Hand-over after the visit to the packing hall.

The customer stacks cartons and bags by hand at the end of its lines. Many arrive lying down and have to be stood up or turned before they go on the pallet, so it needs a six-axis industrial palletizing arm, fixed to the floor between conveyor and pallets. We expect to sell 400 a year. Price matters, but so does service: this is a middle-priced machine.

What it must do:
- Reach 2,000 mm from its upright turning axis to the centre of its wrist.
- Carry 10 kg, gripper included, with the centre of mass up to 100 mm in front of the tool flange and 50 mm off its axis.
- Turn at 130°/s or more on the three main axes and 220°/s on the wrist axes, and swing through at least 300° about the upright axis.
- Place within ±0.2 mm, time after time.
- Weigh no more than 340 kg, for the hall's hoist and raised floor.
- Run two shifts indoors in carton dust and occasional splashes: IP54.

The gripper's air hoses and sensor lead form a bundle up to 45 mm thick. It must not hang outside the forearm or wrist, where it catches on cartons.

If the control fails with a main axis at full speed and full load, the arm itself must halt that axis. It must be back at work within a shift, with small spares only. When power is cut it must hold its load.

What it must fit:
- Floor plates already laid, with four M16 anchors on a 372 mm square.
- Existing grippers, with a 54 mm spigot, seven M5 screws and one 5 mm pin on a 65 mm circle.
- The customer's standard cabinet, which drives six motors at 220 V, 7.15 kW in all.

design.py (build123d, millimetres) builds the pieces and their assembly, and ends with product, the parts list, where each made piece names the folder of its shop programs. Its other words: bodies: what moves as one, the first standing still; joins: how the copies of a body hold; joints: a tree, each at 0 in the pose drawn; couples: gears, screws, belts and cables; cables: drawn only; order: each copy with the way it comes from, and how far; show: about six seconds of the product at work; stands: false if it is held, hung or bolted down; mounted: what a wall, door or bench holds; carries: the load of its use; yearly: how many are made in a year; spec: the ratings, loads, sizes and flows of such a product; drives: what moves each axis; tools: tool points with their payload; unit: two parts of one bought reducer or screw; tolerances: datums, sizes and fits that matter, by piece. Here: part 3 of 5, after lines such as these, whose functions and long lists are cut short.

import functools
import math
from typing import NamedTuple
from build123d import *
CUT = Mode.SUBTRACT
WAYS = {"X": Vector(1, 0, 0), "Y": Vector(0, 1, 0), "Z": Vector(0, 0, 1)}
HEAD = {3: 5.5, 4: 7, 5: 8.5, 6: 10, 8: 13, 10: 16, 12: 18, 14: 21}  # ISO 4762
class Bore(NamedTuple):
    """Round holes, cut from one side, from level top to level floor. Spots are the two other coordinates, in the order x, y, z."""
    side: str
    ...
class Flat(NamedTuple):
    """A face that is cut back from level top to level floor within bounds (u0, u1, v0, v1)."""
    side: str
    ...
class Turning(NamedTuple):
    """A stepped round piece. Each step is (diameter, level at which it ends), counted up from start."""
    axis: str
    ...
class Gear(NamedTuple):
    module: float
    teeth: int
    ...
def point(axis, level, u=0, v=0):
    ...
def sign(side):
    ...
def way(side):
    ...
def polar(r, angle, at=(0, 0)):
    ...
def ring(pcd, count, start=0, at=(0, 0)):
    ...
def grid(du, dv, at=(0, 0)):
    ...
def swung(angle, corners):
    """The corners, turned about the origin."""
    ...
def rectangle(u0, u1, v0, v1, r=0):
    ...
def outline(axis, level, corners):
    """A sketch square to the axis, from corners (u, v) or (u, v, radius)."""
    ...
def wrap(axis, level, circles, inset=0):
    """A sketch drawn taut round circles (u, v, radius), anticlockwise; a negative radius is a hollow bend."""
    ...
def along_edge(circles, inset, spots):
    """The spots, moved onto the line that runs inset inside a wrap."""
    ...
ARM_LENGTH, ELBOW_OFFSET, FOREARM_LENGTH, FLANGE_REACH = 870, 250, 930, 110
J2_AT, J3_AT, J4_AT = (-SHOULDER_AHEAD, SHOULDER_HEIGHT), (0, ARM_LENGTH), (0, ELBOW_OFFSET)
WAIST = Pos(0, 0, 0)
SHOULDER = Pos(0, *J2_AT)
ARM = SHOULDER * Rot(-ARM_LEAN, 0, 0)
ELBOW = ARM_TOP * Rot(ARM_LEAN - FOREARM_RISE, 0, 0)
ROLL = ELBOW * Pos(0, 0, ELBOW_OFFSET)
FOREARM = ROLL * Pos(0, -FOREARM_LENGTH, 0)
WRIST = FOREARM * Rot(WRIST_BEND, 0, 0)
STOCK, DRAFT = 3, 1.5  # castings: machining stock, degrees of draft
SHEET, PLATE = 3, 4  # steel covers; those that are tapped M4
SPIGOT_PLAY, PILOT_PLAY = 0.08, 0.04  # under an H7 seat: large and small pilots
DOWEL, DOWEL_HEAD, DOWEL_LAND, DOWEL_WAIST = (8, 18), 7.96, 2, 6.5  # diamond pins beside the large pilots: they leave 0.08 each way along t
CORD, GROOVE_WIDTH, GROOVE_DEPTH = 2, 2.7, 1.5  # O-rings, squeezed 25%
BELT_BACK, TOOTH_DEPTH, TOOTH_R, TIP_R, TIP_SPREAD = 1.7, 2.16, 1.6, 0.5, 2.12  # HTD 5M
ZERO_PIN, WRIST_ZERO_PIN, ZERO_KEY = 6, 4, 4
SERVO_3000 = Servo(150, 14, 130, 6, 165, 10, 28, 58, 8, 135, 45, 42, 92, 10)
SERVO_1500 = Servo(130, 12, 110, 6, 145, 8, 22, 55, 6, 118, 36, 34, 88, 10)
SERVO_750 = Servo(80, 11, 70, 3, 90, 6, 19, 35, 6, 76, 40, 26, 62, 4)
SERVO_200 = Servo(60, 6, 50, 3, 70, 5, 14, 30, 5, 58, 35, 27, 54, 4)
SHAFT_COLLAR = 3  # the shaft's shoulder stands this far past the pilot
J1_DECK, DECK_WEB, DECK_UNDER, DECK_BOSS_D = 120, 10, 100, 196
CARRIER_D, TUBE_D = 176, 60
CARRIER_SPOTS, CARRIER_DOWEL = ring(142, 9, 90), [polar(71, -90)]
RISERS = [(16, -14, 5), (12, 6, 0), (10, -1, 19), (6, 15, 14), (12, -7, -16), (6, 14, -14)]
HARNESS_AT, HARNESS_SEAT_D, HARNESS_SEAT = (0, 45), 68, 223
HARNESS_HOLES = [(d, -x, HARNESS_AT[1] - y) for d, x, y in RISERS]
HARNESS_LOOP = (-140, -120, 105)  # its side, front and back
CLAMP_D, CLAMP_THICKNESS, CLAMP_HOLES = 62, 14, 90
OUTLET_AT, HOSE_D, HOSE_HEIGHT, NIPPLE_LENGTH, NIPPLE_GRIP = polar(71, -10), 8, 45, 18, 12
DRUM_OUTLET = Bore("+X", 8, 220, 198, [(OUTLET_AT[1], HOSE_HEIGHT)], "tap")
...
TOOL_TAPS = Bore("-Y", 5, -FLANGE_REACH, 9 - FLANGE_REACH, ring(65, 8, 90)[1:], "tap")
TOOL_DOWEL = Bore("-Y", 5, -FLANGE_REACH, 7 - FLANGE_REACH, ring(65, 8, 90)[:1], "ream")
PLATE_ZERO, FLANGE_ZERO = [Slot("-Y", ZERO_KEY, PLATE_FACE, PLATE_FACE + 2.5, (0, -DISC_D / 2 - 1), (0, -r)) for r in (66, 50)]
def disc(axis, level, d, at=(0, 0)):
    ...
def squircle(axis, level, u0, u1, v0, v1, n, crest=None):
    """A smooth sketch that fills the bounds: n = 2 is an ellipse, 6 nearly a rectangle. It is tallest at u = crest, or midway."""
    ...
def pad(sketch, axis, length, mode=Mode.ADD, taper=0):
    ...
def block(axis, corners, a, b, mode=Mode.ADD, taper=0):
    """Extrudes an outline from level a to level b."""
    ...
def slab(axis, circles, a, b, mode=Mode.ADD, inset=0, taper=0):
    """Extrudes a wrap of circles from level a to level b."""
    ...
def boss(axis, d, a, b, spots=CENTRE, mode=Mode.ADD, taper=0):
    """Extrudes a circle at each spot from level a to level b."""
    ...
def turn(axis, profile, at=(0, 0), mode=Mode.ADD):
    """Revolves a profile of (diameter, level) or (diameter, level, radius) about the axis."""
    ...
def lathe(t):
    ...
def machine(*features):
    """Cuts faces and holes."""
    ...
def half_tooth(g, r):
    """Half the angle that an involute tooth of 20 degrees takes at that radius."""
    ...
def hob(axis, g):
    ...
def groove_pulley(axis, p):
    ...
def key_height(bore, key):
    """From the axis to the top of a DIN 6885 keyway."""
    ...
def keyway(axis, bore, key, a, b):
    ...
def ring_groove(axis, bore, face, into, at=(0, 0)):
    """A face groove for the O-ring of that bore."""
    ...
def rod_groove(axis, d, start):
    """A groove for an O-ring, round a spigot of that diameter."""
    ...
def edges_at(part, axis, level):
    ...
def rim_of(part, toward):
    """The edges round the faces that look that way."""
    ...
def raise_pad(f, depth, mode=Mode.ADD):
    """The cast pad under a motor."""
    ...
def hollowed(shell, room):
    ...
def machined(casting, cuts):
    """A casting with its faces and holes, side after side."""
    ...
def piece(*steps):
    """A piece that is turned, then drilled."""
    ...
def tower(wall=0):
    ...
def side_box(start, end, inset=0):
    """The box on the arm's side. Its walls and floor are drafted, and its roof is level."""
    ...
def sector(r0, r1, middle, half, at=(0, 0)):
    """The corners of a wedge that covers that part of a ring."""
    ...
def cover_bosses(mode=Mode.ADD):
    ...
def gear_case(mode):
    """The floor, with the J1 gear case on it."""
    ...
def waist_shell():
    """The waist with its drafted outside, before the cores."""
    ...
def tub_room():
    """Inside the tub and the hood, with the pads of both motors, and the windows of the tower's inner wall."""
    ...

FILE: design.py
@functools.cache
def tower_room():
    """Inside the tower's box, round the J2 ring."""
    with BuildPart() as p:
        add(tower(WAIST_WALL))
        block("X", TOWER_BOX_ROOM, -300, INNER_WALL[0], Mode.INTERSECT)
        gear_case(CUT)
        cover_bosses(CUT)
        boss("X", 14, WAIST_SADDLE_TAPS.top, WAIST_SADDLE_TAPS.floor + 7, WAIST_SADDLE_TAPS.spots, CUT)
        turn("X", [(0, J2_FACE.top), (288, J2_FACE.top), (288, -121), (250, -108), (214, -108, -4), (214, J2_GREASE.top), (0, J2_GREASE.top)], J2_AT, CUT)
        block("X", ZERO_LUG, RING_SIDE + 3, -102, CUT, -DRAFT)
    return p.part


@functools.cache
def side_room():
    """Inside the side box, with the conduit's notch and the window to the tub."""
    with BuildPart() as p:
        add(side_box(SIDE_FACE, SIDE_ROOM_END, WAIST_WALL))
        block("Y", CONDUIT_NOTCH, -90, 0)
        add(tower(), mode=CUT)
        block("X", SIDE_WINDOW, CONDUIT_X, -100)
        boss("X", 13, SIDE_FACE, SIDE_FACE + 18, SIDE_SPOTS, CUT)
        cover_bosses(CUT)
        block("X", WAIST_SADDLE_PAD, WAIST_SADDLE_TAPS.top, SIDE_ROOM_END, CUT)
    return p.part


@functools.cache
def gear_rooms():
    """The grease rooms of J1 and J2, each with its reducer's seat and its motor's."""
    with BuildPart() as j1:
        turn("Z", [(0, CASE_FACE.top), (CASE_SEAT.d - 2 * STOCK, CASE_FACE.top), (CASE_SEAT.d - 2 * STOCK, CASE_SEAT.floor - STOCK), (GEAR_ROOM_D, CASE_SEAT.floor - STOCK),
                   (GEAR_ROOM_D, GEAR_ROOF, -2.5), (TUBE_D - 2, GEAR_ROOF), (TUBE_D - 2, GEAR_BOSS_TOP), (0, GEAR_BOSS_TOP)])
        boss("Z", PINION_POCKET.d - 2 * STOCK, PINION_POCKET.floor + STOCK, J1_MOTOR_PAD.top, [J1_MOTOR_AT])
    with BuildPart() as j2:
        turn("X", [(0, J2_FACE.top), (J2_PILOT - 2 * STOCK, J2_FACE.top), (J2_PILOT - 2 * STOCK, -112), (192, -104), (192, J2_MOTOR_SEAT.top + 1, -3),
                   (SERVO_3000.pilot - 2 * STOCK, J2_MOTOR_SEAT.top + 1), (SERVO_3000.pilot - 2 * STOCK, J2_MOTOR_PAD.top), (0, J2_MOTOR_PAD.top)], J2_AT)
        boss("X", 22, J2_MOTOR_FACE - 28, J2_MOTOR_FACE - 8, J2_MOTOR_TAPS.spots, CUT)
    return [j1.part, j2.part]


@functools.cache
def waist_casting():
    return hollowed(waist_shell(), [tub_room(), tower_room(), side_room(), *gear_rooms()])


def make_waist():
    return machined(waist_casting(), WAIST_CUTS)


@functools.cache
def make_j2_stop():
    a, b, heel = -J2_STOP_PLATE / 2, J2_STOP_PLATE / 2, J2_STOP_HOLE.spots
    with BuildPart() as p:
        block("X", sector(J2_STOP_R, J2_STOP_R, (J2_STOP_HEEL + J2_STOP_TIP) / 2, (J2_STOP_TIP - J2_STOP_HEEL) / 2), a, b)
        boss("X", 2 * J2_STOP_HEEL_R - 0.2, a, b, heel)
        boss("X", 2 * J2_STOP_R + J2_STOP_WIDTH, a, b, mode=Mode.INTERSECT)
        boss("X", 2 * J2_STOP_R - J2_STOP_WIDTH, a, b, mode=CUT)
        machine(J2_CRUSH_HOLES, J2_STOP_HOLE)
    return p.part


def make_side_plate():
    with BuildPart() as p:
        slab("X", SIDE_BOX, SIDE_FACE, SIDE_FACE - SHEET)
        boss("X", 5.5, SIDE_FACE, SIDE_FACE - SHEET, SIDE_SPOTS, CUT)
        boss("X", 25, SIDE_FACE, SIDE_FACE - SHEET, [SIDE_GLAND_AT], CUT)
        boss("X", SIDE_PORT_D, SIDE_FACE, SIDE_FACE - SHEET, [SIDE_PORT_AT], CUT)
    return p.part

def make_top_cover():
    with BuildPart() as p:
        block("Z", TOP_COVER, TOP_COVER_LEVEL, TOP_COVER_LEVEL + PLATE)
        boss("Z", 5.5, TOP_COVER_LEVEL, TOP_COVER_LEVEL + PLATE, TOP_SPOTS, CUT)
        machine(STRAP_TAPS)
    return p.part


def make_hose_strap():
    t, half, toe = STRAP_SHEET, STRAP_SPAN / 2, STRAP_HEEL + STRAP_FOOT
    mitre = t * math.tan(math.radians(STRAP_SLOPE / 2))
    right = [(toe, 0), (toe, t), (STRAP_HEEL + mitre, t, t), (half + mitre, STRAP_HEIGHT, 2 * t)]
    under = [(half, STRAP_HEIGHT - t, t), (STRAP_HEEL, 0, 2 * t)]
    with BuildPart() as p:
        block("Y", right + [(-c[0], *c[1:]) for c in right[::-1] + under[::-1]] + under, -STRAP_WIDTH / 2, STRAP_WIDTH / 2)
        boss("Z", 4.5, 0, t, [(u - STRAP_AT[0], 0) for u, _ in STRAP_SPOTS], CUT)
    return p.part


# ================================================================ lower arm
def j3_dog(grow=0):
    (inner, outer), half = J3_DOG_RADII, J3_DOG_HALF + 0.4 * (grow + 1)
    return [(*polar(r, J3_DOG_AT + s * half, J3_AT), 4) for r, s in ((inner - grow, -1), (outer + grow, -1), (outer + grow, 1), (inner - grow, 1))]


@functools.cache
def arm_shell():
    """The arm with its drafted outside and the reducers' recesses, before the core."""
    with BuildPart() as p:
        slab("X", ARM_SIDE, ARM_PARTING, -260, taper=DRAFT)
        slab("X", ARM_SIDE, ARM_PARTING, -100, taper=DRAFT)
        block("Y", ARM_FRONT, -200, 260, Mode.INTERSECT)
        fillet(rim_of(p, way("-X")), ARM_EDGE[0])
        fillet(rim_of(p, way("+X")), ARM_EDGE[1])
        block("X", j3_dog(), J3_DOG_ROOT, J3_DOG_FACE, taper=DRAFT)
        for y, z in CLAMP_PADS:
            block("X", rectangle(y - CLAMP_PAD[0] / 2, y + CLAMP_PAD[0] / 2, z - CLAMP_PAD[1] / 2, z + CLAMP_PAD[1] / 2, 5), CLAMP_PAD_FACE + 27, CLAMP_PAD_FACE, taper=3)
        mouth, floor = J2_OUTPUT_SEAT.top, J2_OUTPUT_FACE + STOCK
        turn("X", [(0, -130), (SHROUD_D + 2, -130), (SHROUD_D - 3, SHROUD_FLOOR, -3.5), (J2_OUTPUT_D + 22, SHROUD_FLOOR, -2.5), (J2_OUTPUT_D + 18, mouth),
                   (J2_OUTPUT_D - 2 * STOCK, mouth), (J2_OUTPUT_D - 3 * STOCK, floor), (0, floor)], mode=CUT)
        dog = [polar(r, J2_DOG_AT + s * J2_DOG_HALF) for r, s in ((J2_DOG_R, -1), (SHROUD_D / 2 + 4, -1), (SHROUD_D / 2 + 4, 1), (J2_DOG_R, 1))]
        block("X", dog, SHROUD_FLOOR - 1, J2_SEAT - 2)
        block("X", swung(SHROUD_WINDOW_AT, SHROUD_WINDOW), SHROUD_WINDOW_FLOOR, -130, CUT)
        mouth, floor = J3_OUTPUT_SEAT.top, J3_OUTPUT_FACE + STOCK
        turn("X", [(0, -110), (208, -110), (205, mouth, -2.5), (J3_OUTPUT_D - 2 * STOCK, mouth), (J3_OUTPUT_D - 3 * STOCK, floor), (0, floor)], J3_AT, CUT)
    return p.part


@functools.cache
def arm_room():
    """The hollow between the hubs, and the two mouths by which the conduit enters and leaves."""
    inner = [(x + ARM_WALL * (1 if x < -170 else -1), *rest) for x, *rest in ARM_FRONT]
    with BuildPart() as p:
        slab("X", ARM_SIDE, -260, -100, inset=ARM_WALL + 1.5)
        block("Y", inner, -200, 260, Mode.INTERSECT)
        fillet(rim_of(p, way("-X")), ARM_EDGE[0] - 5)
        block("X", ARM_ROOM_ENDS, -270, -90, Mode.INTERSECT)
        boss("X", SHROUD_D + 2 * ARM_WALL + 3, -270, -90, mode=CUT)
        boss("X", 222, -270, -90, [J3_AT], CUT)
        block("X", j3_dog(14), J3_DOG_ROOT, -90, CUT)
        slab("X", LOWER_MOUTH, LOWER_FLOOR, -275)
        slab("X", UPPER_MOUTH, UPPER_FLOOR, -255)
        boss("X", 16, J2_SEAT, J2_SEAT - 17, [J2_ZERO], CUT)
        y, z = ARM_SADDLE_AT
        boss("X", 15, ARM_SADDLE_FACE, ARM_SADDLE_WALL, ARM_SADDLE_TAPS.spots, CUT)
        block("X", rectangle(y - SADDLE_HOLES / 2, y + SADDLE_HOLES / 2, z - 4, z + 4), ARM_SADDLE_FACE, ARM_SADDLE_WALL, CUT)
    return p.part


@functools.cache
def arm_casting():
    return hollowed(arm_shell(), arm_room())


def make_lower_arm():
    return machined(arm_casting(), ARM_CUTS)


# ================================================================ elbow
def head_sections(rows, wall=0):
    return [squircle("Y", y, x0 + wall, x1 - wall, ELBOW_OFFSET + z0 + wall, ELBOW_OFFSET + z1 - wall, n, 0) for y, x0, x1, z0, z1, n in rows]


def swell(at, d, height, face):
    """A low round swelling on a face that looks toward -x."""
    turn("X", [(0, face + 2), (d, face + 2), (d, face), (d / 2, face - height, d / 2), (0, face - height)], at)


@functools.cache
def elbow_shell():
    """The elbow with its drafted outside, before the cores."""
    left, right = COLUMN_X
    with BuildPart() as belt_case:
        slab("Y", BELT_CASE, J4_PLATE_FLAT.top, HEAD_BACK_FLAT.top)
        front, tip = J4_PLATE_FLAT.top, J4_PLATE_FLAT.bounds[1]
        block("Z", [(BARREL_R / 2, front), (tip, front), (tip, front + STOCK)], 100, 400, CUT)  # draft, most of it in the stock
    with BuildPart() as p:
        for side in COLUMN_X:
            block("X", COLUMN, 0, side, taper=DRAFT)
        fillet(edges_at(p, "X", left) + edges_at(p, "X", right), 13)
        turn("X", [(0, J3_FACE.top), (2 * BARREL_R - 3.6, J3_FACE.top), (2 * BARREL_R, 0), (2 * BARREL_R - 2.4, right + 2, 5), (0, right + 2)])
        loft(head_sections(HEAD_ROWS))
        add(belt_case.part)
        slab("X", DOME_RIM, DOME_FLAT.top, -10, taper=-2)
        boss("X", 44, LEAD_PORT_FACE, 55, [LEAD_PORT_AT], taper=-2)
        rear, front = BUFFER_SPOTS
        lug = [(*rear, BUFFER_LUG_D / 2), (*polar(BARREL_R - 12, math.degrees(math.atan2(*rear[::-1]))), BUFFER_LUG_D / 2 + 2)]
        slab("X", lug, J3_FACE.top, 0, taper=-DRAFT)
        turn("X", [(0, J3_FACE.top), (BUFFER_LUG_D, J3_FACE.top), (BUFFER_LUG_D + 2, left, 4), (BUFFER_LUG_D + 12, left), (BUFFER_LUG_D + 12, left + 2), (0, left + 2)], front)
        (low, tip), (high, face) = ELBOW_BOSSES
        turn("X", [(0, tip), (BOSS_D, tip, 4), (BOSS_D + 10, left + 8), (0, left + 8)], low)
        turn("X", [(0, face), (BOSS_D, face, 2), (BOSS_D + 6, left, 5), (BOSS_D + 16, left), (BOSS_D + 16, left + 2), (0, left + 2)], high)
        swell(*COLUMN_SWELL, left)
        slab("X", [(*J3_ZERO, 5.5), (J3_ZERO[0] * 0.9, J3_ZERO[1] * 0.9, 12)], *J3_ZERO_LUG, taper=-DRAFT)
    return p.part


@functools.cache
def head_room():
    """The hollow of head, column and belt case, with the J4 recess and the window under the cable cover."""
    with BuildPart() as p:
        loft(head_sections(HEAD_ROWS, ELBOW_WALL))
        block("Y", rectangle(-150, 150, 100, 400), J4_WEB, HEAD_BACK - 14, Mode.INTERSECT)
        for side in COLUMN_X:
            block("X", COLUMN_ROOM, 0, side - math.copysign(ELBOW_WALL, side), taper=DRAFT)
        slab("Y", BELT_CASE, BELT_CASE_FRONT + ELBOW_WALL, HEAD_BACK_FLAT.top, inset=11)
        slab("X", DOME_RIM, DOME_FLAT.top, -70, inset=DOME_LAND)
        boss("X", LEAD_PORT.d - 2 * STOCK, LEAD_PORT.floor - 6, LEAD_PORT_FACE, [LEAD_PORT_AT])
        turn("Y", [(0, HEAD_FACE.top), (J4_RECESS.d - 2 * STOCK, HEAD_FACE.top), (J4_RECESS.d - 2 * STOCK, J4_SEAT - STOCK), (J4_CASE_SEAT.d - 2 * STOCK, J4_SEAT - STOCK),
                   (J4_CASE_SEAT.d - 2 * STOCK, J4_WEB + 5), (0, J4_WEB + 5)], J4_AT)
        boss("Y", 17, BELT_CASE_FRONT, J4_PLATE_TAPS.floor + 7, J4_PLATE_TAPS.spots, CUT)
        for at, root in zip(SHIELD_SPOTS, along_edge(BELT_CASE, COVER_INSET, SHIELD_SPOTS)):
            slab("Y", [(*at, 6), (*root, 4)], SHIELD_FACE - SHIELD_LUG, SHIELD_FACE, CUT)
            boss("Y", 10, SHIELD_FACE - SHIELD_LUG - 1, HEAD_BACK - 8, [root], CUT)
    return p.part


@functools.cache
def barrel_room():
    """The J3 grease room and the motor's recess."""
    mouth = COLUMN_X[1] + 2
    with BuildPart() as p:
        turn("X", [(0, J3_FACE.top), (J3_PILOT - 2 * STOCK, J3_FACE.top), (J3_PILOT - 2 * STOCK, -54), (210, -42), (210, J3_MOTOR_SEAT.top + 1, -4), (0, J3_MOTOR_SEAT.top + 1)])
        turn("X", [(0, J3_GREASE.top), (208, J3_GREASE.top, -4), (210, mouth), (0, mouth)])
        raise_pad(J3_MOTOR_PAD, 4, CUT)
        boss("X", 18, J3_MOTOR_FACE - 24, J3_MOTOR_FACE - 8, J3_MOTOR_TAPS.spots, CUT)
        boss("X", SERVO_1500.pilot - 2 * STOCK, J3_MOTOR_SEAT.top, J3_MOTOR_PAD.top + 1)
    return p.part


@functools.cache
def elbow_casting():
    return hollowed(elbow_shell(), [head_room(), barrel_room()])


def make_elbow():
    return machined(elbow_casting(), ELBOW_CUTS)


@functools.cache
def dome_shell():
    """The cable cover with its drafted outside, before the core."""
    with BuildPart() as p:
        loft([SPOUT_MOUTH * squircle("Z", *row) for row in DOME_ROWS])
        block("X", rectangle(*DOME_SOLE.bounds), DOME_SOLE.top, 0, CUT)
        slab("X", DOME_RIM, DOME_SOLE.top, DOME_FACE - DOME_FLANGE, taper=3)
    return p.part


@functools.cache
def dome_room():
    w = DOME_WALL
    hollow = [(s - w * (s > 180) * (s - 165) / 46 - (s == 0), x0 + w, x1 - w, t0 + w, t1 - w, n, min(crest, x1 - 2 * w)) for s, x0, x1, t0, t1, n, crest in DOME_ROWS]
    bulkhead = piece(Turning("Z", 0, [(3 * BULKHEAD_HOLE, BULKHEAD_WALL)], [(BULKHEAD_HOLE, BULKHEAD_WALL)], 0))
    with BuildPart() as back:  # closes the cover where it overhangs the elbow's window
        block("X", rectangle(*DOME_SOLE.bounds), DOME_FACE - w, DOME_SOLE.top)
        slab("X", DOME_RIM, DOME_FACE - w, DOME_SOLE.top, CUT, inset=DOME_LAND)
        block("X", rectangle(*DOME_SOLE.bounds), DOME_SOLE.top, 0)
    with BuildPart() as p:
        loft([SPOUT_MOUTH * squircle("Z", *row) for row in hollow])
        add([back.part, BULKHEAD * bulkhead], mode=CUT)
    return p.part


@functools.cache
def cable_cover_casting():
    return hollowed(dome_shell(), dome_room())


def make_cable_cover():
    return machined(cable_cover_casting(), [[DOME_SOLE, DOME_HOLES]])


def make_conduit_seal():
    bore, d, thickness = CONDUIT_SEAL
    with BuildPart() as p:
        boss("Z", d, 0, thickness)
        boss("Z", bore, 0, thickness, mode=CUT)
    return p.part


def cover_features(side, face, depth, spots, bounds):
    """A dished cover's joint face, its screw holes, and the scallops in which the heads lie."""
    s, back = sign(side), ("-" if side[0] == "+" else "+") + side[-1]
    return (Flat(back, face - s * STOCK, face, bounds), Bore(back, 4.5, face, face + s * (COVER_SEAT + 0.5), spots, "drill"),
            Bore(side, SCALLOP_D, face + s * (depth + 1), face + s * COVER_SEAT, spots, "spot"))


def dished_cover(side, circles, face, depth, spots, edge):
    """A cover's outside, and its hollow."""
    s = sign(side)
    rim, crown = face - s * STOCK, face + s * depth
    with BuildPart() as room:
        slab(side, circles, rim, crown - s * COVER_WALL, inset=COVER_WALL + 0.5, taper=3)
        fillet(edges_at(room, side[-1], crown - s * COVER_WALL), edge - COVER_WALL)
        boss(side, SCALLOP_D + 8.5, crown, rim, spots, CUT, taper=2)
    with BuildPart() as p:
        slab(side, circles, rim, crown, taper=3)
        fillet(edges_at(p, side[-1], crown), edge)
    return p.part, room.part


BELT_COVER_CUTS = cover_features("+Y", HEAD_BACK, BELT_COVER_DEPTH, BELT_COVER_SPOTS, HEAD_BACK_FLAT.bounds)
BEAM_COVER_CUTS = {f.side: cover_features(f.side, f.floor, COVER_DEPTH, COVER_SPOTS, f.bounds) for f in BEAM_FLATS}


@functools.cache
def belt_cover_dish():
    shell, hollow = dished_cover("+Y", BELT_CASE, HEAD_BACK, BELT_COVER_DEPTH, BELT_COVER_SPOTS, 10)
    with BuildPart() as room:
        add(hollow)
        boss("Y", 80, LINER_SEAL_SEAT.top - 2, LINER_GUIDE.floor + 0.5, [J4_AT], CUT, taper=10)
    return shell, room.part


def make_belt_cover():
    return machined(hollowed(*belt_cover_dish()), [BELT_COVER_CUTS, [LINER_SEAL_SEAT, LINER_GUIDE]])


def pulley(blank, teeth, key=0, *holes):
    with BuildPart() as p:
        lathe(blank)
        groove_pulley(blank.axis, teeth)
        if key:
            keyway(blank.axis, blank.inside[0][0], key, blank.start, blank.outside[-1][1])
        machine(*holes)
    return p.part


def make_j4_pulley():
    return pulley(J4_PULLEY_BLANK, J4_PULLEY, 0, J4_PULLEY_HOLES)


def make_belt_guide():
    bore, d, thickness = BELT_GUIDE
    with BuildPart() as p:
        boss("Z", d, 0, thickness)
        boss("Z", bore, 0, thickness, mode=CUT)
        boss("Z", J4_PULLEY_HOLES.d, 0, thickness, J4_INPUT_SPOTS, CUT)
    return p.part


def shield_sheet():
    """The shield without its tab."""
    half = TAB_WIDTH / 2 + TAB_RELIEF
    with BuildSketch(Plane.XZ.offset(-SHIELD_FACE)) as s:
        add(Plane.XZ.to_local_coords(wrap("Y", 0, BELT_CASE, SHIELD_INSET)))
        add(Plane.XZ.to_local_coords(outline("Y", 0, SHIELD_NOTCH)), mode=CUT)
        for d, spots in ((GUARD_D + 3, [J4_AT]), (4.5, SHIELD_SPOTS)):
            with Locations(*spots):
                Circle(d / 2, mode=CUT)
        with Locations((0, ELBOW_OFFSET + TAB_R - 2 * SHIELD_SHEET)):
            Rectangle(2 * half, 20, align=(Align.CENTER, Align.MIN), mode=CUT)
    return s.sketch


def make_belt_shield():
    t, z = SHIELD_SHEET, ELBOW_OFFSET + TAB_R
    tab = [(SHIELD_FACE, z - 3 * t), (SHIELD_FACE, z + t, 2 * t), (COIL_BACK, z + t), (COIL_BACK, z), (SHIELD_FACE + t, z, t), (SHIELD_FACE + t, z - 3 * t)]
    with BuildPart() as p:
        pad(shield_sheet(), "Y", t)
        block("X", tab, -TAB_WIDTH / 2, TAB_WIDTH / 2)
        machine(TAB_TIE_HOLE)
    return p.part


def make_j4_motor_pulley():
    return pulley(J4_MOTOR_PULLEY_BLANK, J4_MOTOR_PULLEY, SERVO_750.key, J4_PULLEY_SET)


def slot(at, d):
    return [(at[0] - SLOT_PLAY, at[1], d / 2), (at[0] + SLOT_PLAY, at[1], d / 2)]


def motor_plate(sketch, m, taps, slots, slot_d):
    with BuildPart() as p:
        pad(sketch, "Z", MOTOR_PLATE)
        boss("Z", m.pilot + 0.3, 0, MOTOR_PLATE, mode=CUT)
        for at in slots:
            slab("Z", slot(at, slot_d), 0, MOTOR_PLATE, CUT)
        machine(taps)
    return p.part


def j4_plate_blank():
    return motor_plate(wrap("Z", 0, J4_PLATE), SERVO_750, J4_MOTOR_TAPS, J4_PLATE_SPOTS, 6.6)


def make_j4_motor_plate():
    with BuildPart() as p:
        add(j4_plate_blank())
        ring_groove("Z", J4_PLATE_RING, MOTOR_PLATE, -1)
    return p.part


def make_guard_tube():
    return piece(GUARD_TUBE, GUARD_HOLES, GUARD_TIE_HOLE, *GUARD_WINDOW)


def make_liner():
    with BuildPart() as p:
        lathe(LINER)
        boss("Y", LINER_BORE, LINER_START, LINER_END, mode=CUT)
        machine(LINER_HOLE)
    return p.part


# ================================================================ forearm
def fork_plan(grow, end):
    """The space between the beams, seen from above."""
    right = [(FORK + grow, -100), (FORK + grow, FORK_TAPER[0] + grow / 4, 30), (TROUGH + grow, FORK_TAPER[1] + grow / 4, 30), (TROUGH + grow, end)]
    return right + [(-c[0], *c[1:]) for c in right[::-1]]


@functools.cache
def forearm_shell():
    """The forearm with its drafted outside, before the cores."""
    edge, crest = FOREARM_BACK + STOCK, FOREARM_FACE.top
    with BuildPart() as p:
        loft([squircle("Y", y, -w, w, z0, z1, n) for y, w, z0, z1, n in NECK_ROWS])
        block("Z", [(-110, edge), (0, crest), (110, edge), (110, crest + 1), (-110, crest + 1)], -110, 110, CUT)  # draft, all in the stock
        for flat in BEAM_FLATS:
            slab("X", BEAM_SIDE, flat.top, 0, taper=-DRAFT)
    return p.part


@functools.cache
def fork_gap():
    """Between the beams, and the trough under the bridge."""
    with BuildPart() as p:
        block("Z", fork_plan(0, BRIDGE_FRONT), -150, 150)
        block("Y", [(-TROUGH, -88, 58), (TROUGH, -88, 58), (TROUGH, TROUGH_ROOF, 9), (-TROUGH, TROUGH_ROOF, 9)], BRIDGE_FRONT, TROUGH_END)
        block("Z", [(-TROUGH, BRIDGE_FRONT), (TROUGH, BRIDGE_FRONT), (TROUGH, 538, 58), (-TROUGH, 538, 58)], -150, -30)
        boss("Y", HUB_D, HUB_FRONT, TROUGH_END + 1, mode=CUT)
    return p.part


@functools.cache
def beam_room():
    """The hollow of both beams and the bridge, with the J5 bores, and the driver's way to the two upper screws."""
    with BuildPart() as p:
        for flat in BEAM_FLATS:
            slab("X", BEAM_SIDE, flat.top, 0, inset=BEAM_WALL, taper=-DRAFT)
        block("Z", fork_plan(BEAM_WALL, BRIDGE_FRONT + BEAM_WALL), -150, 150, CUT)
        block("Y", rectangle(-TROUGH - BEAM_WALL, TROUGH + BEAM_WALL, -150, TROUGH_ROOF + BEAM_WALL, 8), BRIDGE_FRONT, 600, CUT)
        boss("X", 124, -J5_MOUNT_FACE - STOCK, J5_MOUNT_FACE, mode=CUT)
        for flat, pad_ in zip(BEAM_FLATS, PLATE_PADS):
            s, (y0, y1) = sign(flat.side), pad_.bounds[:2]
            boss("X", 10, flat.top, s * (BEAM_FACE - 17), COVER_SPOTS, CUT)
            for a, b in ((y0 + 10, y0 + 26), (y1 - 26, y1 - 10)):
                block("X", rectangle(a, b, TROUGH_ROOF, 125), pad_.top - s * 19, pad_.top, CUT)
        boss("Y", ACCESS_D, BRIDGE_FRONT, BRIDGE_FRONT + BEAM_WALL + 1, ACCESS_SPOTS)
        boss("Y", FOREARM_SEATS.d + 3, TROUGH_END - 18, TROUGH_END, ACCESS_SPOTS)
        for seat, flat in zip((J5_MOUNT_SEAT, SUPPORT_SEAT), BEAM_FLATS):
            boss("X", seat.d - 2 * STOCK, flat.top, sign(flat.side) * FORK)
    return p.part


@functools.cache
def hub_room():
    """Round the liner, and the leads' way from the guard tube up into the bridge."""
    with BuildPart() as p:
        boss("Y", LEAD_ROOM_D, LEAD_ROOM_FLOOR, FOREARM_FACE.top)
        block("Z", rectangle(-22, 22, LEAD_ROOM_FLOOR + 2, TROUGH_END - 4, 8), 20, TROUGH_ROOF + BEAM_WALL)
        boss("Y", LINER_WAY.d - 2 * STOCK, HUB_FRONT, LEAD_ROOM_FLOOR + 2)
    return p.part


@functools.cache
def forearm_casting():
    return hollowed(forearm_shell(), [fork_gap(), beam_room(), hub_room()])


def make_forearm():
    return machined(forearm_casting(), FOREARM_CUTS)


@functools.cache
def beam_cover_dish(side):
    return dished_cover(side, BEAM_SIDE, sign(side) * BEAM_FACE, COVER_DEPTH, COVER_SPOTS, 15)


@functools.cache
def make_left_cover():
    return machined(hollowed(*beam_cover_dish("+X")), [BEAM_COVER_CUTS["+X"]])


def make_right_cover():
    with BuildPart() as p:
        add(make_left_cover())
        mirror(about=Plane.YZ, mode=Mode.REPLACE)
    return p.part

@functools.cache
def make_wrist_motor_plate():
    return motor_plate(outline("Z", 0, WRIST_PLATE), SERVO_200, WRIST_MOTOR_TAPS, WRIST_PLATE_SPOTS, 5.5)


@functools.cache
def make_wrist_motor_pulley():
    return pulley(WRIST_MOTOR_PULLEY_BLANK, WRIST_MOTOR_PULLEY, SERVO_200.key, WRIST_PULLEY_SET)


def make_j5_pulley():
    return pulley(J5_PULLEY_BLANK, J5_PULLEY, 0, J5_PULLEY_SET)


def make_j6_pulley():
    return pulley(J6_PULLEY_BLANK, J6_PULLEY, CROSS_KEY[0])


def make_j5_mount():
    return piece(J5_MOUNT, J5_MOUNT_HOLES)


# ================================================================ wrist
def gable(low, high, reach=100):
    """Corners that close in on two levels from the parting, by the draft."""
    slope = reach * math.tan(math.radians(DRAFT))
    return [(low, 0), (low + slope, -reach), (high - slope, -reach), (high, 0), (high - slope, reach), (low + slope, reach)]


@functools.cache
def wrist_shell():
    """The wrist housing with its drafted outside, before the cores."""
    with BuildPart() as near:
        slab("X", NEAR_EAR, NEAR_EAR_FLAT.top - 1, NEAR_EAR_X[1] + 1)
        block("Y", gable(NEAR_EAR_FLAT.top, NEAR_EAR_X[1]), -100, 100, Mode.INTERSECT)
        fillet(rim_of(near, way("+X")), 8)
    with BuildPart() as far:
        slab("X", FAR_EAR, FAR_EAR_X[0] - 1, FAR_EAR_X[1] + 1)
        block("Y", gable(*FAR_EAR_X), -100, 100, Mode.INTERSECT)
        for side, r in zip(("-X", "+X"), FAR_EAR_EDGES):
            fillet(rim_of(far, way(side)), r)
        boss("X", 54, FAR_EAR_X[1] - 2, TRUNNION_PAD.top)
    with BuildPart() as p:
        turn("Y", WRIST_BODY)
        slab("Y", SEAL_PLATE_OUTLINE, WRIST_SOLE.top, 0, Mode.INTERSECT, inset=(PLATE_D - WRIST_D) / 2)
        block("X", gable(WRIST_SOLE.top, WRIST_ROOF), -100, 100, Mode.INTERSECT)
        add([near.part, far.part])
    return p.part


@functools.cache
def wrist_rooms():
    """The stepped J6 bore, the seat of the J5 reducer, and the bevel gears' two bores."""
    with BuildPart() as j6:
        turn("Y", [(0, WRIST_SOLE.top), (ROLLER_SEAT.d - 2 * STOCK, WRIST_SOLE.top), (ROLLER_SEAT.d - 2 * STOCK, ROLLER_TOP - STOCK), (RING_GEAR_ROOM.d - 2 * STOCK, ROLLER_TOP - STOCK),
                   (RING_GEAR_ROOM.d - 2 * STOCK, RING_GEAR_ROOM.floor - STOCK), (SLEEVE_WAY.d - 2 * STOCK, RING_GEAR_ROOM.floor - STOCK), (SLEEVE_WAY.d - 2 * STOCK, WRIST_ROOF + 1), (0, WRIST_ROOF + 1)])
    with BuildPart() as j5:
        boss("X", J5_OUTPUT_SEAT.d - 2 * STOCK, NEAR_EAR_FLAT.top, J5_FLOOR - STOCK)
    with BuildPart() as bevels:
        boss("Y", BEVEL_ROOM.d - 2 * STOCK, BEVEL_ROOM.floor + STOCK, CAP_FACE.top, BEVEL_ROOM.spots)
        boss("X", TRUNNION_SEAT.d - 2 * STOCK, PINION_X, TRUNNION_PAD.top)
    return [j6.part, j5.part, bevels.part]


@functools.cache
def wrist_casting():
    return hollowed(wrist_shell(), wrist_rooms())


def make_wrist_housing():
    return machined(wrist_casting(), WRIST_CUTS)


def make_trunnion():
    with BuildPart() as p:
        lathe(TRUNNION)
        rod_groove("X", TRUNNION_SEAT.d, TRUNNION_GROOVE)
        machine(TRUNNION_HOLES)
    return p.part


def make_bearing_retainer():
    return piece(RETAINER, RETAINER_HOLES)


def make_eccentric_bush():
    return piece(ECCENTRIC, ECCENTRIC_BORE, *ECCENTRIC_SEATS, ECCENTRIC_FLAT)


def key_outline(key):
    width, a, b = key
    return [(a + width / 2, 0, width / 2), (b - width / 2, 0, width / 2)]


def key_floor(shaft, key):
    return shaft / 2 - 0.6 * key[0]


def make_cross_shaft():
    with BuildPart() as p:
        lathe(CROSS_SHAFT)
        machine(CROSS_TAP, CROSS_PIN)
        slab("Y", key_outline(CROSS_KEY), key_floor(KEYED_D, CROSS_KEY), KEYED_D, CUT)
    return p.part


def make_pinion_shaft():
    with BuildPart() as p:
        lathe(PINION_SHAFT)
        machine(PINION_TAP)
        slab("X", key_outline(PINION_KEY), key_floor(KEYED_D, PINION_KEY), KEYED_D, CUT)
        hob("Y", J6_PINION)
    return p.part


def make_pinion_spacer():
    return piece(PINION_SPACER)


def make_ring_gear():
    with BuildPart() as p:
        lathe(RING_GEAR_BLANK)
        machine(RING_GEAR_SEATS, RING_GEAR_HOLES)
        hob("Y", RING_GEAR)
    return p.part


def make_seal_plate():
    with BuildPart() as p:
        lathe(SEAL_PLATE)
        slab("Y", SEAL_PLATE_OUTLINE, PLATE_FACE - 1, ROLLER_FOOT, Mode.INTERSECT)
        machine(CORNER_SEATS, CORNER_HOLES, PLATE_ZERO)
    return p.part


def make_tool_flange():
    return piece(TOOL_FLANGE, FLANGE_SEATS, FLANGE_HOLES, TOOL_TAPS, TOOL_DOWEL, FLANGE_ZERO)


# ================================================================ bought units, drawn to their outside sizes
@functools.cache
def make_screw(d, length):
    """ISO 4762."""
    with BuildPart() as p:
        turn("Z", [(0, -length), (d * 0.8, -length), (d, d * 0.1 - length), (d, 0), (HEAD[d], 0), (HEAD[d], d * 0.9), (HEAD[d] - d * 0.2, d), (0, d)])
        block("Z", ring(d * 0.95, 6), d, d * 0.45, CUT)
    return p.part


@functools.cache
def make_set_screw(d, length):
    """ISO 4026."""
    with BuildPart() as p:
        turn("Z", [(0, -length), (d * 0.75, -length), (d, d * 0.125 - length), (d, 0), (0, 0)])
        block("Z", ring(d * 0.58, 6), 0, -length * 0.4, CUT)
    return p.part


@functools.cache
def make_ring(bore, outside, width, chamfer=0.0):
    """A washer, seal or pin."""
    return piece(Turning("Z", 0, [(outside, width)], [(bore, width)] if bore else (), chamfer))


@functools.cache
def make_dowel():
    """A diamond pin: its free half is relieved along x, and bears on two lands."""
    d, length = DOWEL
    with BuildPart() as p:
        lathe(Turning("Z", 0, [(d, length / 2), (DOWEL_HEAD, length)], (), 0.8))
        for s in (-1, 1):
            block("Z", [(s * u, v) for u, v in ((DOWEL_LAND / 2, d / 2), (DOWEL_WAIST / 2, 0), (DOWEL_LAND / 2, -d / 2), (d, -d / 2), (d, d / 2))], length / 2, length, CUT)
    return p.part


@functools.cache
def make_bearing(size, half):
    bore, outside, width = size
    race = bore + (outside - bore) * 0.32
    return make_ring(bore, race, width, 0.3) if half == "inner" else make_ring(race + 0.1, outside, width, 0.3)


@functools.cache
def make_o_ring(bore):
    with BuildPart() as p:
        Torus((bore + CORD) / 2, CORD / 2)
    return p.part


def motor_section(m):
    """Square, with cooling grooves, and its corners notched for the screws."""
    half, notch = m.frame / 2, m.pcd / 2 * math.sqrt(0.5) - HEAD[m.screw] / 2 - 1
    groove = [c for k in (-0.6, 0, 0.6) for c in ((half, (k - 0.1) * notch), (half * 0.96, (k - 0.07) * notch), (half * 0.96, (k + 0.07) * notch), (half, (k + 0.1) * notch))]
    side = [(half, -notch), *groove, (half, notch), (notch, notch, HEAD[m.screw] / 2)]
    return [(*polar(math.hypot(*c[:2]), math.degrees(math.atan2(c[1], c[0])) + a), *c[2:]) for a in (0, 90, 180, 270) for c in side]


def rotor_steps(m, play=0.0):
    """Encoder disc, brake disc, magnets and bearing journals, from the tail to the shaft's shoulder."""
    brake, tail = -m.stator, -m.stator - m.brake
    journal, p = m.shaft + 2 * play, play / 2
    return Turning("Z", tail - m.encoder / 2 - p, [(m.encoder_d / 2 + 2 * play, tail - m.encoder / 2 + 3 + p), (journal, brake - m.brake / 2 - p), (m.frame * 0.6 + 2 * play, brake - m.brake / 2 + 5 + p),
                                                   (journal, brake + 12 - p), (m.frame * 0.5 + 2 * play, -m.flange - 10 + p), (journal + 6, m.pilot_height + SHAFT_COLLAR)], chamfer=0)


@functools.cache
def make_stator(m):
    half, pilot = m.frame / 2, m.pilot - PILOT_PLAY
    with BuildPart() as p:
        block("Z", rectangle(-half, half, -half, half, m.frame / 7), 0, -m.flange)
        block("Z", motor_section(m), -m.flange, -m.stator)
        turn("Z", [(0, 0), (pilot, 0), (pilot, m.pilot_height - 0.5), (pilot - 1, m.pilot_height), (0, m.pilot_height)])
        block("X", rectangle(-half * 0.33, half * 0.33, -m.stator + 4, 4 - m.stator + half * 0.6, 3), half * 0.9, half + m.socket)  # power and brake socket
        boss("Z", m.screw * 1.1, 0, -m.flange, ring(m.pcd, 4, 45), CUT)
        add(piece(rotor_steps(m, 0.1)), mode=CUT)
    return p.part


@functools.cache
def make_brake(m):
    with BuildPart() as p:
        block("Z", motor_section(m), -m.stator, -m.stator - m.brake)
        add(piece(rotor_steps(m, 0.1)), mode=CUT)
    return p.part


@functools.cache
def make_encoder(m):
    front = -m.stator - m.brake
    with BuildPart() as p:
        turn("Z", [(0, front), (m.encoder_d, front), (m.encoder_d - 3, front - m.encoder, m.encoder_d / 10), (0, front - m.encoder)])
        boss("X", 16, m.encoder_d / 2 - 6, m.encoder_d / 2 + m.socket, [(0, front - m.encoder * 0.4)])  # signal socket
        add(piece(rotor_steps(m, 0.1)), mode=CUT)
    return p.part


def shaft_tap(m):
    return Bore("+Z", 6, m.shaft_length, m.shaft_length - 18, kind="tap")


@functools.cache
def make_rotor(m):
    steps = rotor_steps(m)
    with BuildPart() as p:
        lathe(steps._replace(outside=[*steps.outside, (m.shaft, m.shaft_length)]))
        block("X", rectangle(-m.key / 2, m.key / 2, m.shaft_length * 0.35, m.shaft_length - 2, m.key / 2 - 0.1), m.shaft / 2 - 2, key_height(m.shaft, m.key) - 0.3)
        if m.frame > 100:
            machine(shaft_tap(m))
    return p.part


def make_j1_carrier():
    with BuildPart() as p:
        lathe(J1_CARRIER)
        machine(CARRIER_TAPS, Bore("-Z", 8, J1_DECK, J1_DECK + 12, CARRIER_DOWEL), Bore("-Z", 6, J1_DECK, J1_CARRIER.outside[-1][1], [OUTLET_AT]))
        ring_groove("Z", 100, J1_DECK, 1)
        ring_groove("Z", VENT_RING, J1_DECK, 1, OUTLET_AT)
    return p.part


def make_j1_case():
    with BuildPart() as p:
        lathe(J1_CASE)
        boss("Z", 11, J1_SEAT, J1_SEAT - J1_FLANGE, J1_CASE_SPOTS, CUT)
        ring_groove("Z", J1_PILOT + 6, J1_SEAT, -1)
    return p.part


def make_j1_input():
    return piece(J1_INPUT, INPUT_TAPS)


def make_cycloid_case(r):
    with BuildPart() as p:
        lathe(Turning("X", r.seat - r.nose, [(r.pilot - 6, r.seat - r.flange), (r.flange_d, r.seat), (r.pilot - SPIGOT_PLAY, r.seat + r.pilot_length)],
                      [(r.output_d + 0.1, r.seat - r.flange - 0.1), (r.output_d + 8.1, r.seat + 0.1), (r.output_d + 0.1, r.seat + r.pilot_length)]))
        boss("X", r.case_hole, r.seat, r.seat - r.flange, r.case_spots, CUT)
        ring_groove("X", r.pilot + 1, r.seat, -1)
    return p.part


def input_gear(r):
    """Its sleeve lies against the shoulder of the motor's shaft."""
    end, shoulder = r.motor_face - r.motor.shaft_length - 0.5, r.motor_face - r.motor.pilot_height - SHAFT_COLLAR
    return Turning("X", end - INPUT_GRIP, [(26, end - 10), (r.motor.shaft + 14, shoulder)], [(6.6, end), (r.motor.shaft, shoulder)])


def make_cycloid_output(r):
    back, gear = r.seat + r.pilot_length, input_gear(r)
    with BuildPart() as p:
        lathe(Turning("X", r.output_face, [(r.output_d - SPIGOT_PLAY, r.seat - r.flange), (r.output_d + 8, r.seat), (r.output_d, back)],
                      [(20, gear.start - 0.1), (26.1, back)] if gear.outside[0][1] > back else [(20, gear.start - 0.1), (26.1, gear.outside[0][1] - 0.1), (gear.outside[1][0] + 0.1, back)]))
        machine(r.taps, Bore("-X", 8, r.output_face, r.output_face + 12, r.dowel), Bore("-X", 6, r.output_face, back, r.vent))
        for bore, at in ((r.output_d - 10, (0, 0)), (CENTRE_RING, (0, 0)), (VENT_RING, r.vent[0])):
            ring_groove("X", bore, r.output_face, 1, at)
    return p.part


def make_cycloid_input(r):
    gear = input_gear(r)
    with BuildPart() as p:
        lathe(gear)
        keyway("X", r.motor.shaft, r.motor.key, gear.inside[0][1], gear.inside[1][1])
    return p.part


def make_j4_case():
    return piece(J4_CASE, Bore("-Y", 5.5, J4_CASE.start, J4_SEAT, J4_CASE_SPOTS))


def make_j4_output():
    return piece(J4_OUTPUT, J4_OUTPUT_TAPS, GUARD_TAPS, Bore("-Y", 8, J4_OUTPUT_FACE, J4_OUTPUT_FACE + 12, J4_DOWEL))


def make_j4_input():
    return piece(J4_INPUT, J4_INPUT_TAPS)


def make_j5_fixed():
    return piece(J5_FIXED, J5_FIXED_TAPS)


def make_j5_output():
    return piece(J5_OUTPUT, Bore("-X", 4.5, J5_OUTPUT.start, J5_FLOOR, J5_RING_SPOTS))


def make_j5_input():
    with BuildPart() as p:
        lathe(J5_INPUT)
        block("Z", rectangle(J5_INPUT.start, -J5_PULLEY.start, -4, 4), SHAFT_FLAT, 5, CUT)
    return p.part


def make_roller_inner():
    return piece(Turning("Y", ROLLER_FOOT, [(ROLLER_RACE, ROLLER_FOOT + 5), (ROLLER_RACE + 4, ROLLER_TOP - 5), (ROLLER_RACE, ROLLER_TOP)], [(ROLLER_RING[0], ROLLER_TOP)]), ROLLER_THREADS)


def make_roller_outer():
    return piece(Turning("Y", ROLLER_FOOT, [(ROLLER_RING[1] - PILOT_PLAY, ROLLER_TOP)], [(ROLLER_RACE + 0.1, ROLLER_FOOT + 4.9), (ROLLER_RACE + 4.1, ROLLER_TOP - 4.9), (ROLLER_RACE + 0.1, ROLLER_TOP)]),
                 Bore("-Y", 9.5, ROLLER_FOOT, ROLLER_SCREW_SEAT, ROLLER_SPOTS), Bore("-Y", 5.5, ROLLER_SCREW_SEAT, ROLLER_TOP, ROLLER_SPOTS))


def bevel_gear(axis, s, teeth, mate, back, hub, bore, phase):
    """A straight bevel gear of module 1 with its apex at the origin and its back at level s x back."""
    cone, length = math.atan2(teeth, mate), math.hypot(teeth, mate) / 2
    toe, spur = 1 - BEVEL_FACE / length, Gear(1, teeth / math.cos(cone), 0, 0, backlash=BEVEL_BACKLASH)  # on the back cone its teeth are those of this spur gear
    flank = [polar(spur.teeth / 2 + h, half_tooth(spur, spur.teeth / 2 + h)) for h in (-1.4, -1, -0.6, -0.2, 0.2, 0.6, 0.95)]

    def heel(height):
        return teeth / 2 + height * math.cos(cone), mate / 2 - height * math.sin(cone)

    def section(k, size):
        a, b = [[point(axis, s * z * size, *polar(math.hypot(r, w) * size, phase + 360 * k / teeth + side * math.degrees(math.atan2(w, r))))
                 for (r, z), w in [(heel(u - spur.teeth / 2), w) for u, w in flank]][::side] for side in (1, -1)]
        return Wire([Edge.make_spline(a), Edge.make_line(a[-1], b[0]), Edge.make_spline(b), Edge.make_line(b[-1], a[0])])

    (root, z), (skirt, z_back) = heel(-1.25), heel(-2.2)
    with BuildPart() as p:
        turn(axis, [(d, s * level) for d, level in ((bore, z * toe), (2 * root * toe, z * toe), (2 * root, z), (2 * skirt, z_back), (hub, z_back + 0.5), (hub, back), (bore, back))])
        add([Solid.make_loft([section(k, size) for size in (0.99, toe + 0.02)], True) for k in range(teeth)])
    return p.part


def make_bevel_pinion():
    with BuildPart() as p:
        add(Pos(PINION_X, 0, 0) * bevel_gear("X", 1, *BEVEL_TEETH, BEVEL_BACKS[0], BEVEL_HUBS[0], BEVEL_BORE, 180))
        boss("Z", CROSS_PIN.d, -BEVEL_HUBS[0], BEVEL_HUBS[0], CROSS_PIN.spots, CUT)
    return p.part


def make_bevel_wheel():
    with BuildPart() as p:
        add(bevel_gear("Y", -1, *BEVEL_TEETH[::-1], BEVEL_BACKS[1], BEVEL_HUBS[1], KEYED_D, 180 / BEVEL_TEETH[1] + 180 / J6_PINION.teeth))
        keyway("Y", KEYED_D, PINION_KEY[0], -BEVEL_BACKS[1], 0)
        boss("Y", 14, BEVEL_WASHER_SEAT, 0, mode=CUT)
    return p.part


def make_key(axis, shaft, key):
    with BuildPart() as p:
        slab(axis, key_outline(key), key_floor(shaft, key), key_floor(shaft, key) + key[0])
    return p.part


def make_belt(axis, level, width, *wheels):
    # A toothed belt, drawn without its teeth on the tips of its pulleys
    circles = [(*at, pulley_.tip / 2 + 0.01) for at, pulley_ in wheels]
    with BuildPart() as p:
        slab(axis, circles, level - width / 2, level + width / 2, inset=-BELT_BACK)
        slab(axis, circles, level - width / 2, level + width / 2, CUT)
    return p.part


@functools.cache
def make_buffer():
    # Polyurethane bonded on a steel bush, which the screw clamps; drawn as one piece
    return piece(Turning("Z", 0, [(BUFFER_D, BUFFER_HEIGHT)], [(12.5, BUFFER_SEAT), (HEAD[12] + 1, BUFFER_HEIGHT)], 1))


def make_lead_tie(wall):
    """Round the ribbon of four leads, which lies on z = 0, and the wall under it."""
    t, half = TIE_THICKNESS, TIE_WIDTH / 2
    with BuildPart() as p:
        block("X", rectangle(COIL_FRONT - t, COIL_BACK + t, -wall - t, FLAT_LEAD + t, t), -half, half)
        block("X", rectangle(COIL_FRONT, COIL_BACK, -wall, FLAT_LEAD), -half, half, CUT)
        block("X", rectangle(COIL_FRONT - 5, COIL_FRONT, 1, FLAT_LEAD + 2, 0.5), -half - 1, half + 1)
    return p.part


def make_socket(*inserts):
    """Bulkhead housing. Each insert is the diameter of its contacts, and their places."""
    (w, h), (du, dv) = SOCKET_CUTOUT, SOCKET_HOLES
    with BuildPart() as p:
        block("Z", rectangle(-du / 2 - 5, du / 2 + 5, -dv / 2 - 6, dv / 2 + 6, 4), 0, 4)
        block("Z", rectangle(-w / 2 - 3, w / 2 + 3, -h / 2 - 4, h / 2 + 4, 4), 4, SOCKET_HEIGHT)
        block("Z", rectangle(1 - w / 2, w / 2 - 1, 1 - h / 2, h / 2 - 1, 2), -SOCKET_DEPTH, 0)
        block("Z", rectangle(-w / 2, w / 2, -h / 2, h / 2, 2), 14, SOCKET_HEIGHT, CUT)
        for d, spots in inserts:
            boss("Z", d, 14, 24, spots)
        boss("Z", 4.5, 0, 4, grid(du, dv), CUT)
    return p.part


def make_cabinet_socket():
    return make_socket((4, [(u, v) for u in (-24, -8, 8) for v in (-12, -4, 4, 12)]), (1.6, [(u, v) for u in (21, 27) for v in range(-10, 11, 4)]))


def make_signal_socket():
    return make_socket((1.6, [(u, v) for u in range(-33, 34, 6) for v in range(-10, 11, 4)]))


def make_lead_clamp(angle):
    # Two half frames squeeze a rubber insert round the six leads; drawn as one piece
    ears = ring(CLAMP_HOLES, 2, angle)
    with BuildPart() as p:
        slab("Z", [c for ear in ears for c in ((*ear, 8), (0, 0, CLAMP_D / 2))], 0, CLAMP_THICKNESS)
        boss("Z", 6.6, 0, CLAMP_THICKNESS, ears, CUT)
        for d, *place in RISERS:
            boss("Z", d, 0, CLAMP_THICKNESS, [place], CUT)
    return p.part


@functools.cache
def make_hose_nipple():
    with BuildPart() as p:
        block("Z", ring(15, 6), 0, 5)
        turn("Z", [(0, -8), (8, -8), (8, 0), (12.5, 0), (12.5, NIPPLE_LENGTH), (0, NIPPLE_LENGTH)])
        boss("Z", 5, -8, NIPPLE_LENGTH, mode=CUT)
        boss("Z", HOSE_D, NIPPLE_LENGTH - NIPPLE_GRIP, NIPPLE_LENGTH, mode=CUT)
    return p.part


def make_conduit_fitting():
    return piece(Turning("Z", -FITTING_LENGTH, [(FITTING_D, -GASKET_GAP), (FITTING_THREAD, FITTING_NOSE)], [(CONDUIT_D + 0.5, CONDUIT_END), (25, FITTING_NOSE)], 0.5))


@functools.cache
def make_standoff():
    return piece(Turning("Z", 0, [(STANDOFF_HOLES.d, STANDOFF)], chamfer=0), STANDOFF_TAP)


def make_cell_holder():
    (w, h, depth), (d, length) = HOLDER_SIZE, CELL
    with BuildPart() as p:
        block("Z", rectangle(-w / 2, w / 2, -h / 2, h / 2, 2), 0, depth)
        block("Z", rectangle(-w / 2 - 10, w / 2 + 10, -5, 5, 3), 0, 3)
        boss("Z", 3.4, 0, 3, HOLDER_HOLES, CUT)
        boss("X", d + 0.05, -length / 2 - 0.02, length / 2 + 0.02, [(0, CELL_HEIGHT)], CUT)
    return p.part


def make_cell():
    d, length = CELL
    return piece(Turning("Z", -length / 2, [(d, length / 2 - 1.5), (7.5, length / 2)], chamfer=0.3))


def make_nut():
    """ISO 4032 M6."""
    with BuildPart() as p:
        block("Z", ring(11.5, 6), 0, 5.2)
        boss("Z", 6, 0, 5.2, mode=CUT)
    return p.part

@functools.cache
def make_saddle():
    (length, width), r, t = SADDLE_SIZE, CONDUIT_D / 2, SADDLE_SHEET
    with BuildPart() as p:
        block("Z", rectangle(-length / 2, length / 2, -width / 2, width / 2, 5), 0, t)
        for half, mode in ((r + t, Mode.ADD), (r, CUT)):
            block("Y", [(-half, 0), (half, 0), (half, r + half, half - 0.5), (-half, r + half, half - 0.5)], -width / 2, width / 2, mode)
        boss("Z", 5.5, 0, t, ring(SADDLE_HOLES, 2), CUT)
    return p.part


@functools.cache
def make_eye_bolt():
    """DIN 580 M10."""
    with BuildPart() as p:
        turn("Z", [(0, -17), (10, -17), (10, 0), (25, 0), (23, 5), (13, 9), (0, 9)])
        revolve(disc("Z", 22.5, 10, (0, 17.5)), Axis((0, 0, 22.5), (1, 0, 0)))
    return p.part


@functools.cache
def make_grommet(hole, wall, bore, lip=4, front=2.5):
    """Snaps into a hole in a wall whose outer face is z = 0; with no bore it is a blanking plug."""
    return piece(Turning("Z", -wall - 1.5, [(hole + 2, -wall), (hole, 0), (hole + 2 * lip, front)], [(bore, front)] if bore else (), 0.4))


def make_zero_plug():
    """A rubber plug that presses into the J5 zero hole, and is pulled by its head."""
    return piece(Turning("Z", FORK + 1 - J5_MOUNT_FACE, [(WRIST_ZERO_PIN + 0.2, 0), (WRIST_ZERO_PIN + 4, 3)], chamfer=0.4))


def make_lead_bush():
    """A ribbed rubber bush that presses into the elbow's port, and grips each lead in a hole of its own."""
    with BuildPart() as p:
        lathe(Turning("Z", -12, [(LEAD_PORT.d, 0), (LEAD_PORT.d + 8, 4)], chamfer=1))
        for d, *place in BUSH_LEADS:
            boss("Z", d, -12, 4, [place], CUT)
    return p.part


def make_weld_gland():
    """Low M25 gland for a welding cable, closed by its blanking disc."""
    with BuildPart() as p:
        block("Z", ring(42, 6), 0, 4)
        lathe(Turning("Z", 4, [(34, 8)], [(19, 8)], 1))
        boss("Z", 25, -SHEET - 8, 0)
    return p.part


def make_lock_nut(thread, corners, height):
    with BuildPart() as p:
        block("Z", ring(corners, 6), 0, height)
        boss("Z", thread, 0, height, mode=CUT)
    return p.part


# ================================================================ places
def at(side, level, u=0, v=0, spin=0):
    """A place on a face, with z pointing out to that side."""
    across = WAYS["Y"] if side[-1] == "X" else WAYS["X"]
    return Location(Plane(point(side, level, u, v), across, way(side))) * Rot(0, 0, spin)


def on(frame, side, level, spots, part):
    return [frame * at(side, level, *s) * part for s in spots]


def screws(frame, holes, level, length):
    """A screw for each tapped hole, its head bearing at that level."""
    return on(frame, holes.side, level, holes.spots, make_screw(holes.d, length))


def plugs(frame, holes):
    return on(frame, holes.side, holes.top, holes.spots, make_set_screw(holes.d, 8))


def dowel(frame, holes, axis=(0, 0)):
    """Its relief points to the joint's axis: the spigot centres the reducer, and the pin sets only its angle."""
    u, v = holes.spots[0]
    return frame * at(holes.side, holes.floor + sign(holes.side), u, v, math.degrees(math.atan2(v - axis[1], u - axis[0]))) * make_dowel()


def o_ring(frame, side, face, bore, *place):
    """In a groove of the face that looks to that side."""
    return frame * at(side, face - sign(side) * (GROOVE_DEPTH - CORD / 2), *place) * make_o_ring(bore)


def mouth_ring(place, bore):
    """In the chamfer of a seat, against the face that closes it."""
    return place * Pos(0, 0, 0.375 * CORD) * make_o_ring(bore)


J1_MOTOR = at("-Z", J1_MOTOR_FACE, *J1_MOTOR_AT, spin=-90)
J2_MOTOR = SHOULDER * at("-X", J2_MOTOR_FACE)
J3_MOTOR = ELBOW * at("-X", J3_MOTOR_FACE, spin=180)
J4_MOTOR = ELBOW * at("+Y", J4_MOTOR_FACE, *J4_MOTOR_AT, spin=90)
J5_MOTOR = FOREARM * at("-X", -WRIST_MOTOR_FACE, *J5_MOTOR_AT)
J6_MOTOR = FOREARM * at("+X", WRIST_MOTOR_FACE, *J6_MOTOR_AT)
J4_MOTOR_SHAFT = ROLL * Pos(J4_MOTOR_X, 0, 0)
J5_MOTOR_SHAFT, J6_MOTOR_SHAFT = FOREARM * Pos(0, *J5_MOTOR_AT), FOREARM * Pos(0, *J6_MOTOR_AT)
SPOUT, FITTING = ELBOW * SPOUT_MOUTH, ELBOW * BULKHEAD
NIPPLES = [at("-Z", DECK_UNDER, *OUTLET_AT), at("-X", DRUM_OUTLET.floor, *DRUM_OUTLET.spots[0])]
J4_PLATE_PLACE = J4_MOTOR * Rot(0, 0, -90)
OTHER_SIDE = Rot(0, 180, 0)
PINION_AXIS = WRIST * Pos(PINION_X, 0, 0)
J1_MESH = Rot(0, 0, 180 / CENTRE_GEAR.teeth)
J6_MESH = Rot(0, 180 / J6_PINION.teeth, 0)
BOARD = at("-Y", HATCH_OUT - STANDOFF, *BOARD_AT)
HOLDER = at("-Y", HATCH_OUT - STANDOFF, *HOLDER_AT)
STRAP = Pos(*STRAP_AT, TOP_COVER_LEVEL + PLATE)
SADDLES = [at("-X", WAIST_SADDLE_TAPS.top, *WAIST_SADDLE_AT, spin=90), ARM * at("-X", ARM_SADDLE_FACE, *ARM_SADDLE_AT)]
BELT_PLANE, J4_BELT_PLANE = (J5_PULLEY.start + J5_PULLEY.end) / 2, (J4_PULLEY.start + J4_PULLEY.end) / 2
TOOL_POINT = (WRIST * Pos(0, -FLANGE_REACH, 0)).position


def motor_screws(place, m, length):
    return on(place, "-Z", -m.flange, ring(m.pcd, 4, 45), make_screw(m.screw, length))


def rotor(place, m, spin=0):
    return place * Rot(0, 0, spin) * make_rotor(m)


# ================================================================ harness
def spot(frame, *xyz):
    return (frame * Pos(*xyz)).position


def toward(frame, side):
    return spot(frame, *way(side)) - frame.position


def leg(body, frame, *corners):
    return [(body, spot(frame, *c)) for c in corners]


def cable(d, corners, finish="black rubber"):
    """A cable along a line of corners, each rounded as widely as its two legs allow."""
    points = [p for _, p in corners]
    ways = [(b - a).normalized() for a, b in zip(points, points[1:])]
    room = [(b - a).length / (1 if k in (0, len(ways) - 1) else 2) for k, (a, b) in enumerate(zip(points, points[1:]))]
    through = [(*corners[0], ways[0])]
    for k, (body, p) in enumerate(corners[1:-1]):
        run = min(room[k], room[k + 1])
        through += [(body, p - ways[k] * run, ways[k]), (body, p + ways[k + 1] * run, ways[k + 1])]
    through.append((*corners[-1], ways[-1]))
    kept = [a for a, b in zip(through, through[1:]) if a is through[0] or (b[1] - a[1]).length > d / 2] + through[-1:]
    return {"d": d, "finish": finish, "through": [a for a, b in zip(kept, [None, *kept]) if b is None or (b[1] - a[1]).length > d / 2]}


def power_plug(body, motor, m, run):
    return leg(body, motor, *[(m.frame / 2 + m.socket + r, 0, 4 - m.stator + m.frame * 0.15) for r in (run, 0)])


def signal_plug(body, motor, m, run):
    return leg(body, motor, *[(m.encoder_d / 2 + m.socket + r, 0, -m.stator - m.brake - m.encoder * 0.4) for r in (run, 0)])


def riser(k, socket, offset, top):
    """From the back of a socket, through the base's clamp and seal, round the loop under the deck, and up the J1 tube through the waist's clamp."""
    (u, v), (_, x, y), (_, aside, low), (side, front, back) = SOCKETS[socket], RISERS[k], HARNESS_HOLES[k], HARNESS_LOOP
    loop = [(aside, HARNESS_SEAT + 60), (aside, HARNESS_SEAT - 16), (aside, back - aside), (side + aside, back - aside), (side + aside, front + aside), (x, front + aside), (x, y)]
    v += (low - HARNESS_AT[1]) / 2
    return [*leg("base", WAIST, (u + offset, PLATE_OUT - SOCKET_DEPTH, v), (u + offset, 332, v), *[(*c, low) for c in loop], (x, y, low + 100)), *leg("waist", WAIST, (x, y, top))]


def from_conduit(dx, across):
    return leg("elbow", FITTING, (dx, across, CONDUIT_END), (dx, across, 64))


def through_bush(k, out):
    """Across the head, under the J4 reducer, and out by the lead bush."""
    _, dy, dz = BUSH_LEADS[k]
    y, z, straight = LEAD_PORT_AT[0] + dy, LEAD_PORT_AT[1] + dz, 2 * (LEAD_PORT_FACE + 4) - out
    return leg("elbow", ELBOW, (-92, -226 + dy, 232 + dz), (-52, -250 + dy, 184 + dz), (10, y + 6, z - 11), (42, y, z), (straight, y, z), (out, y, z))
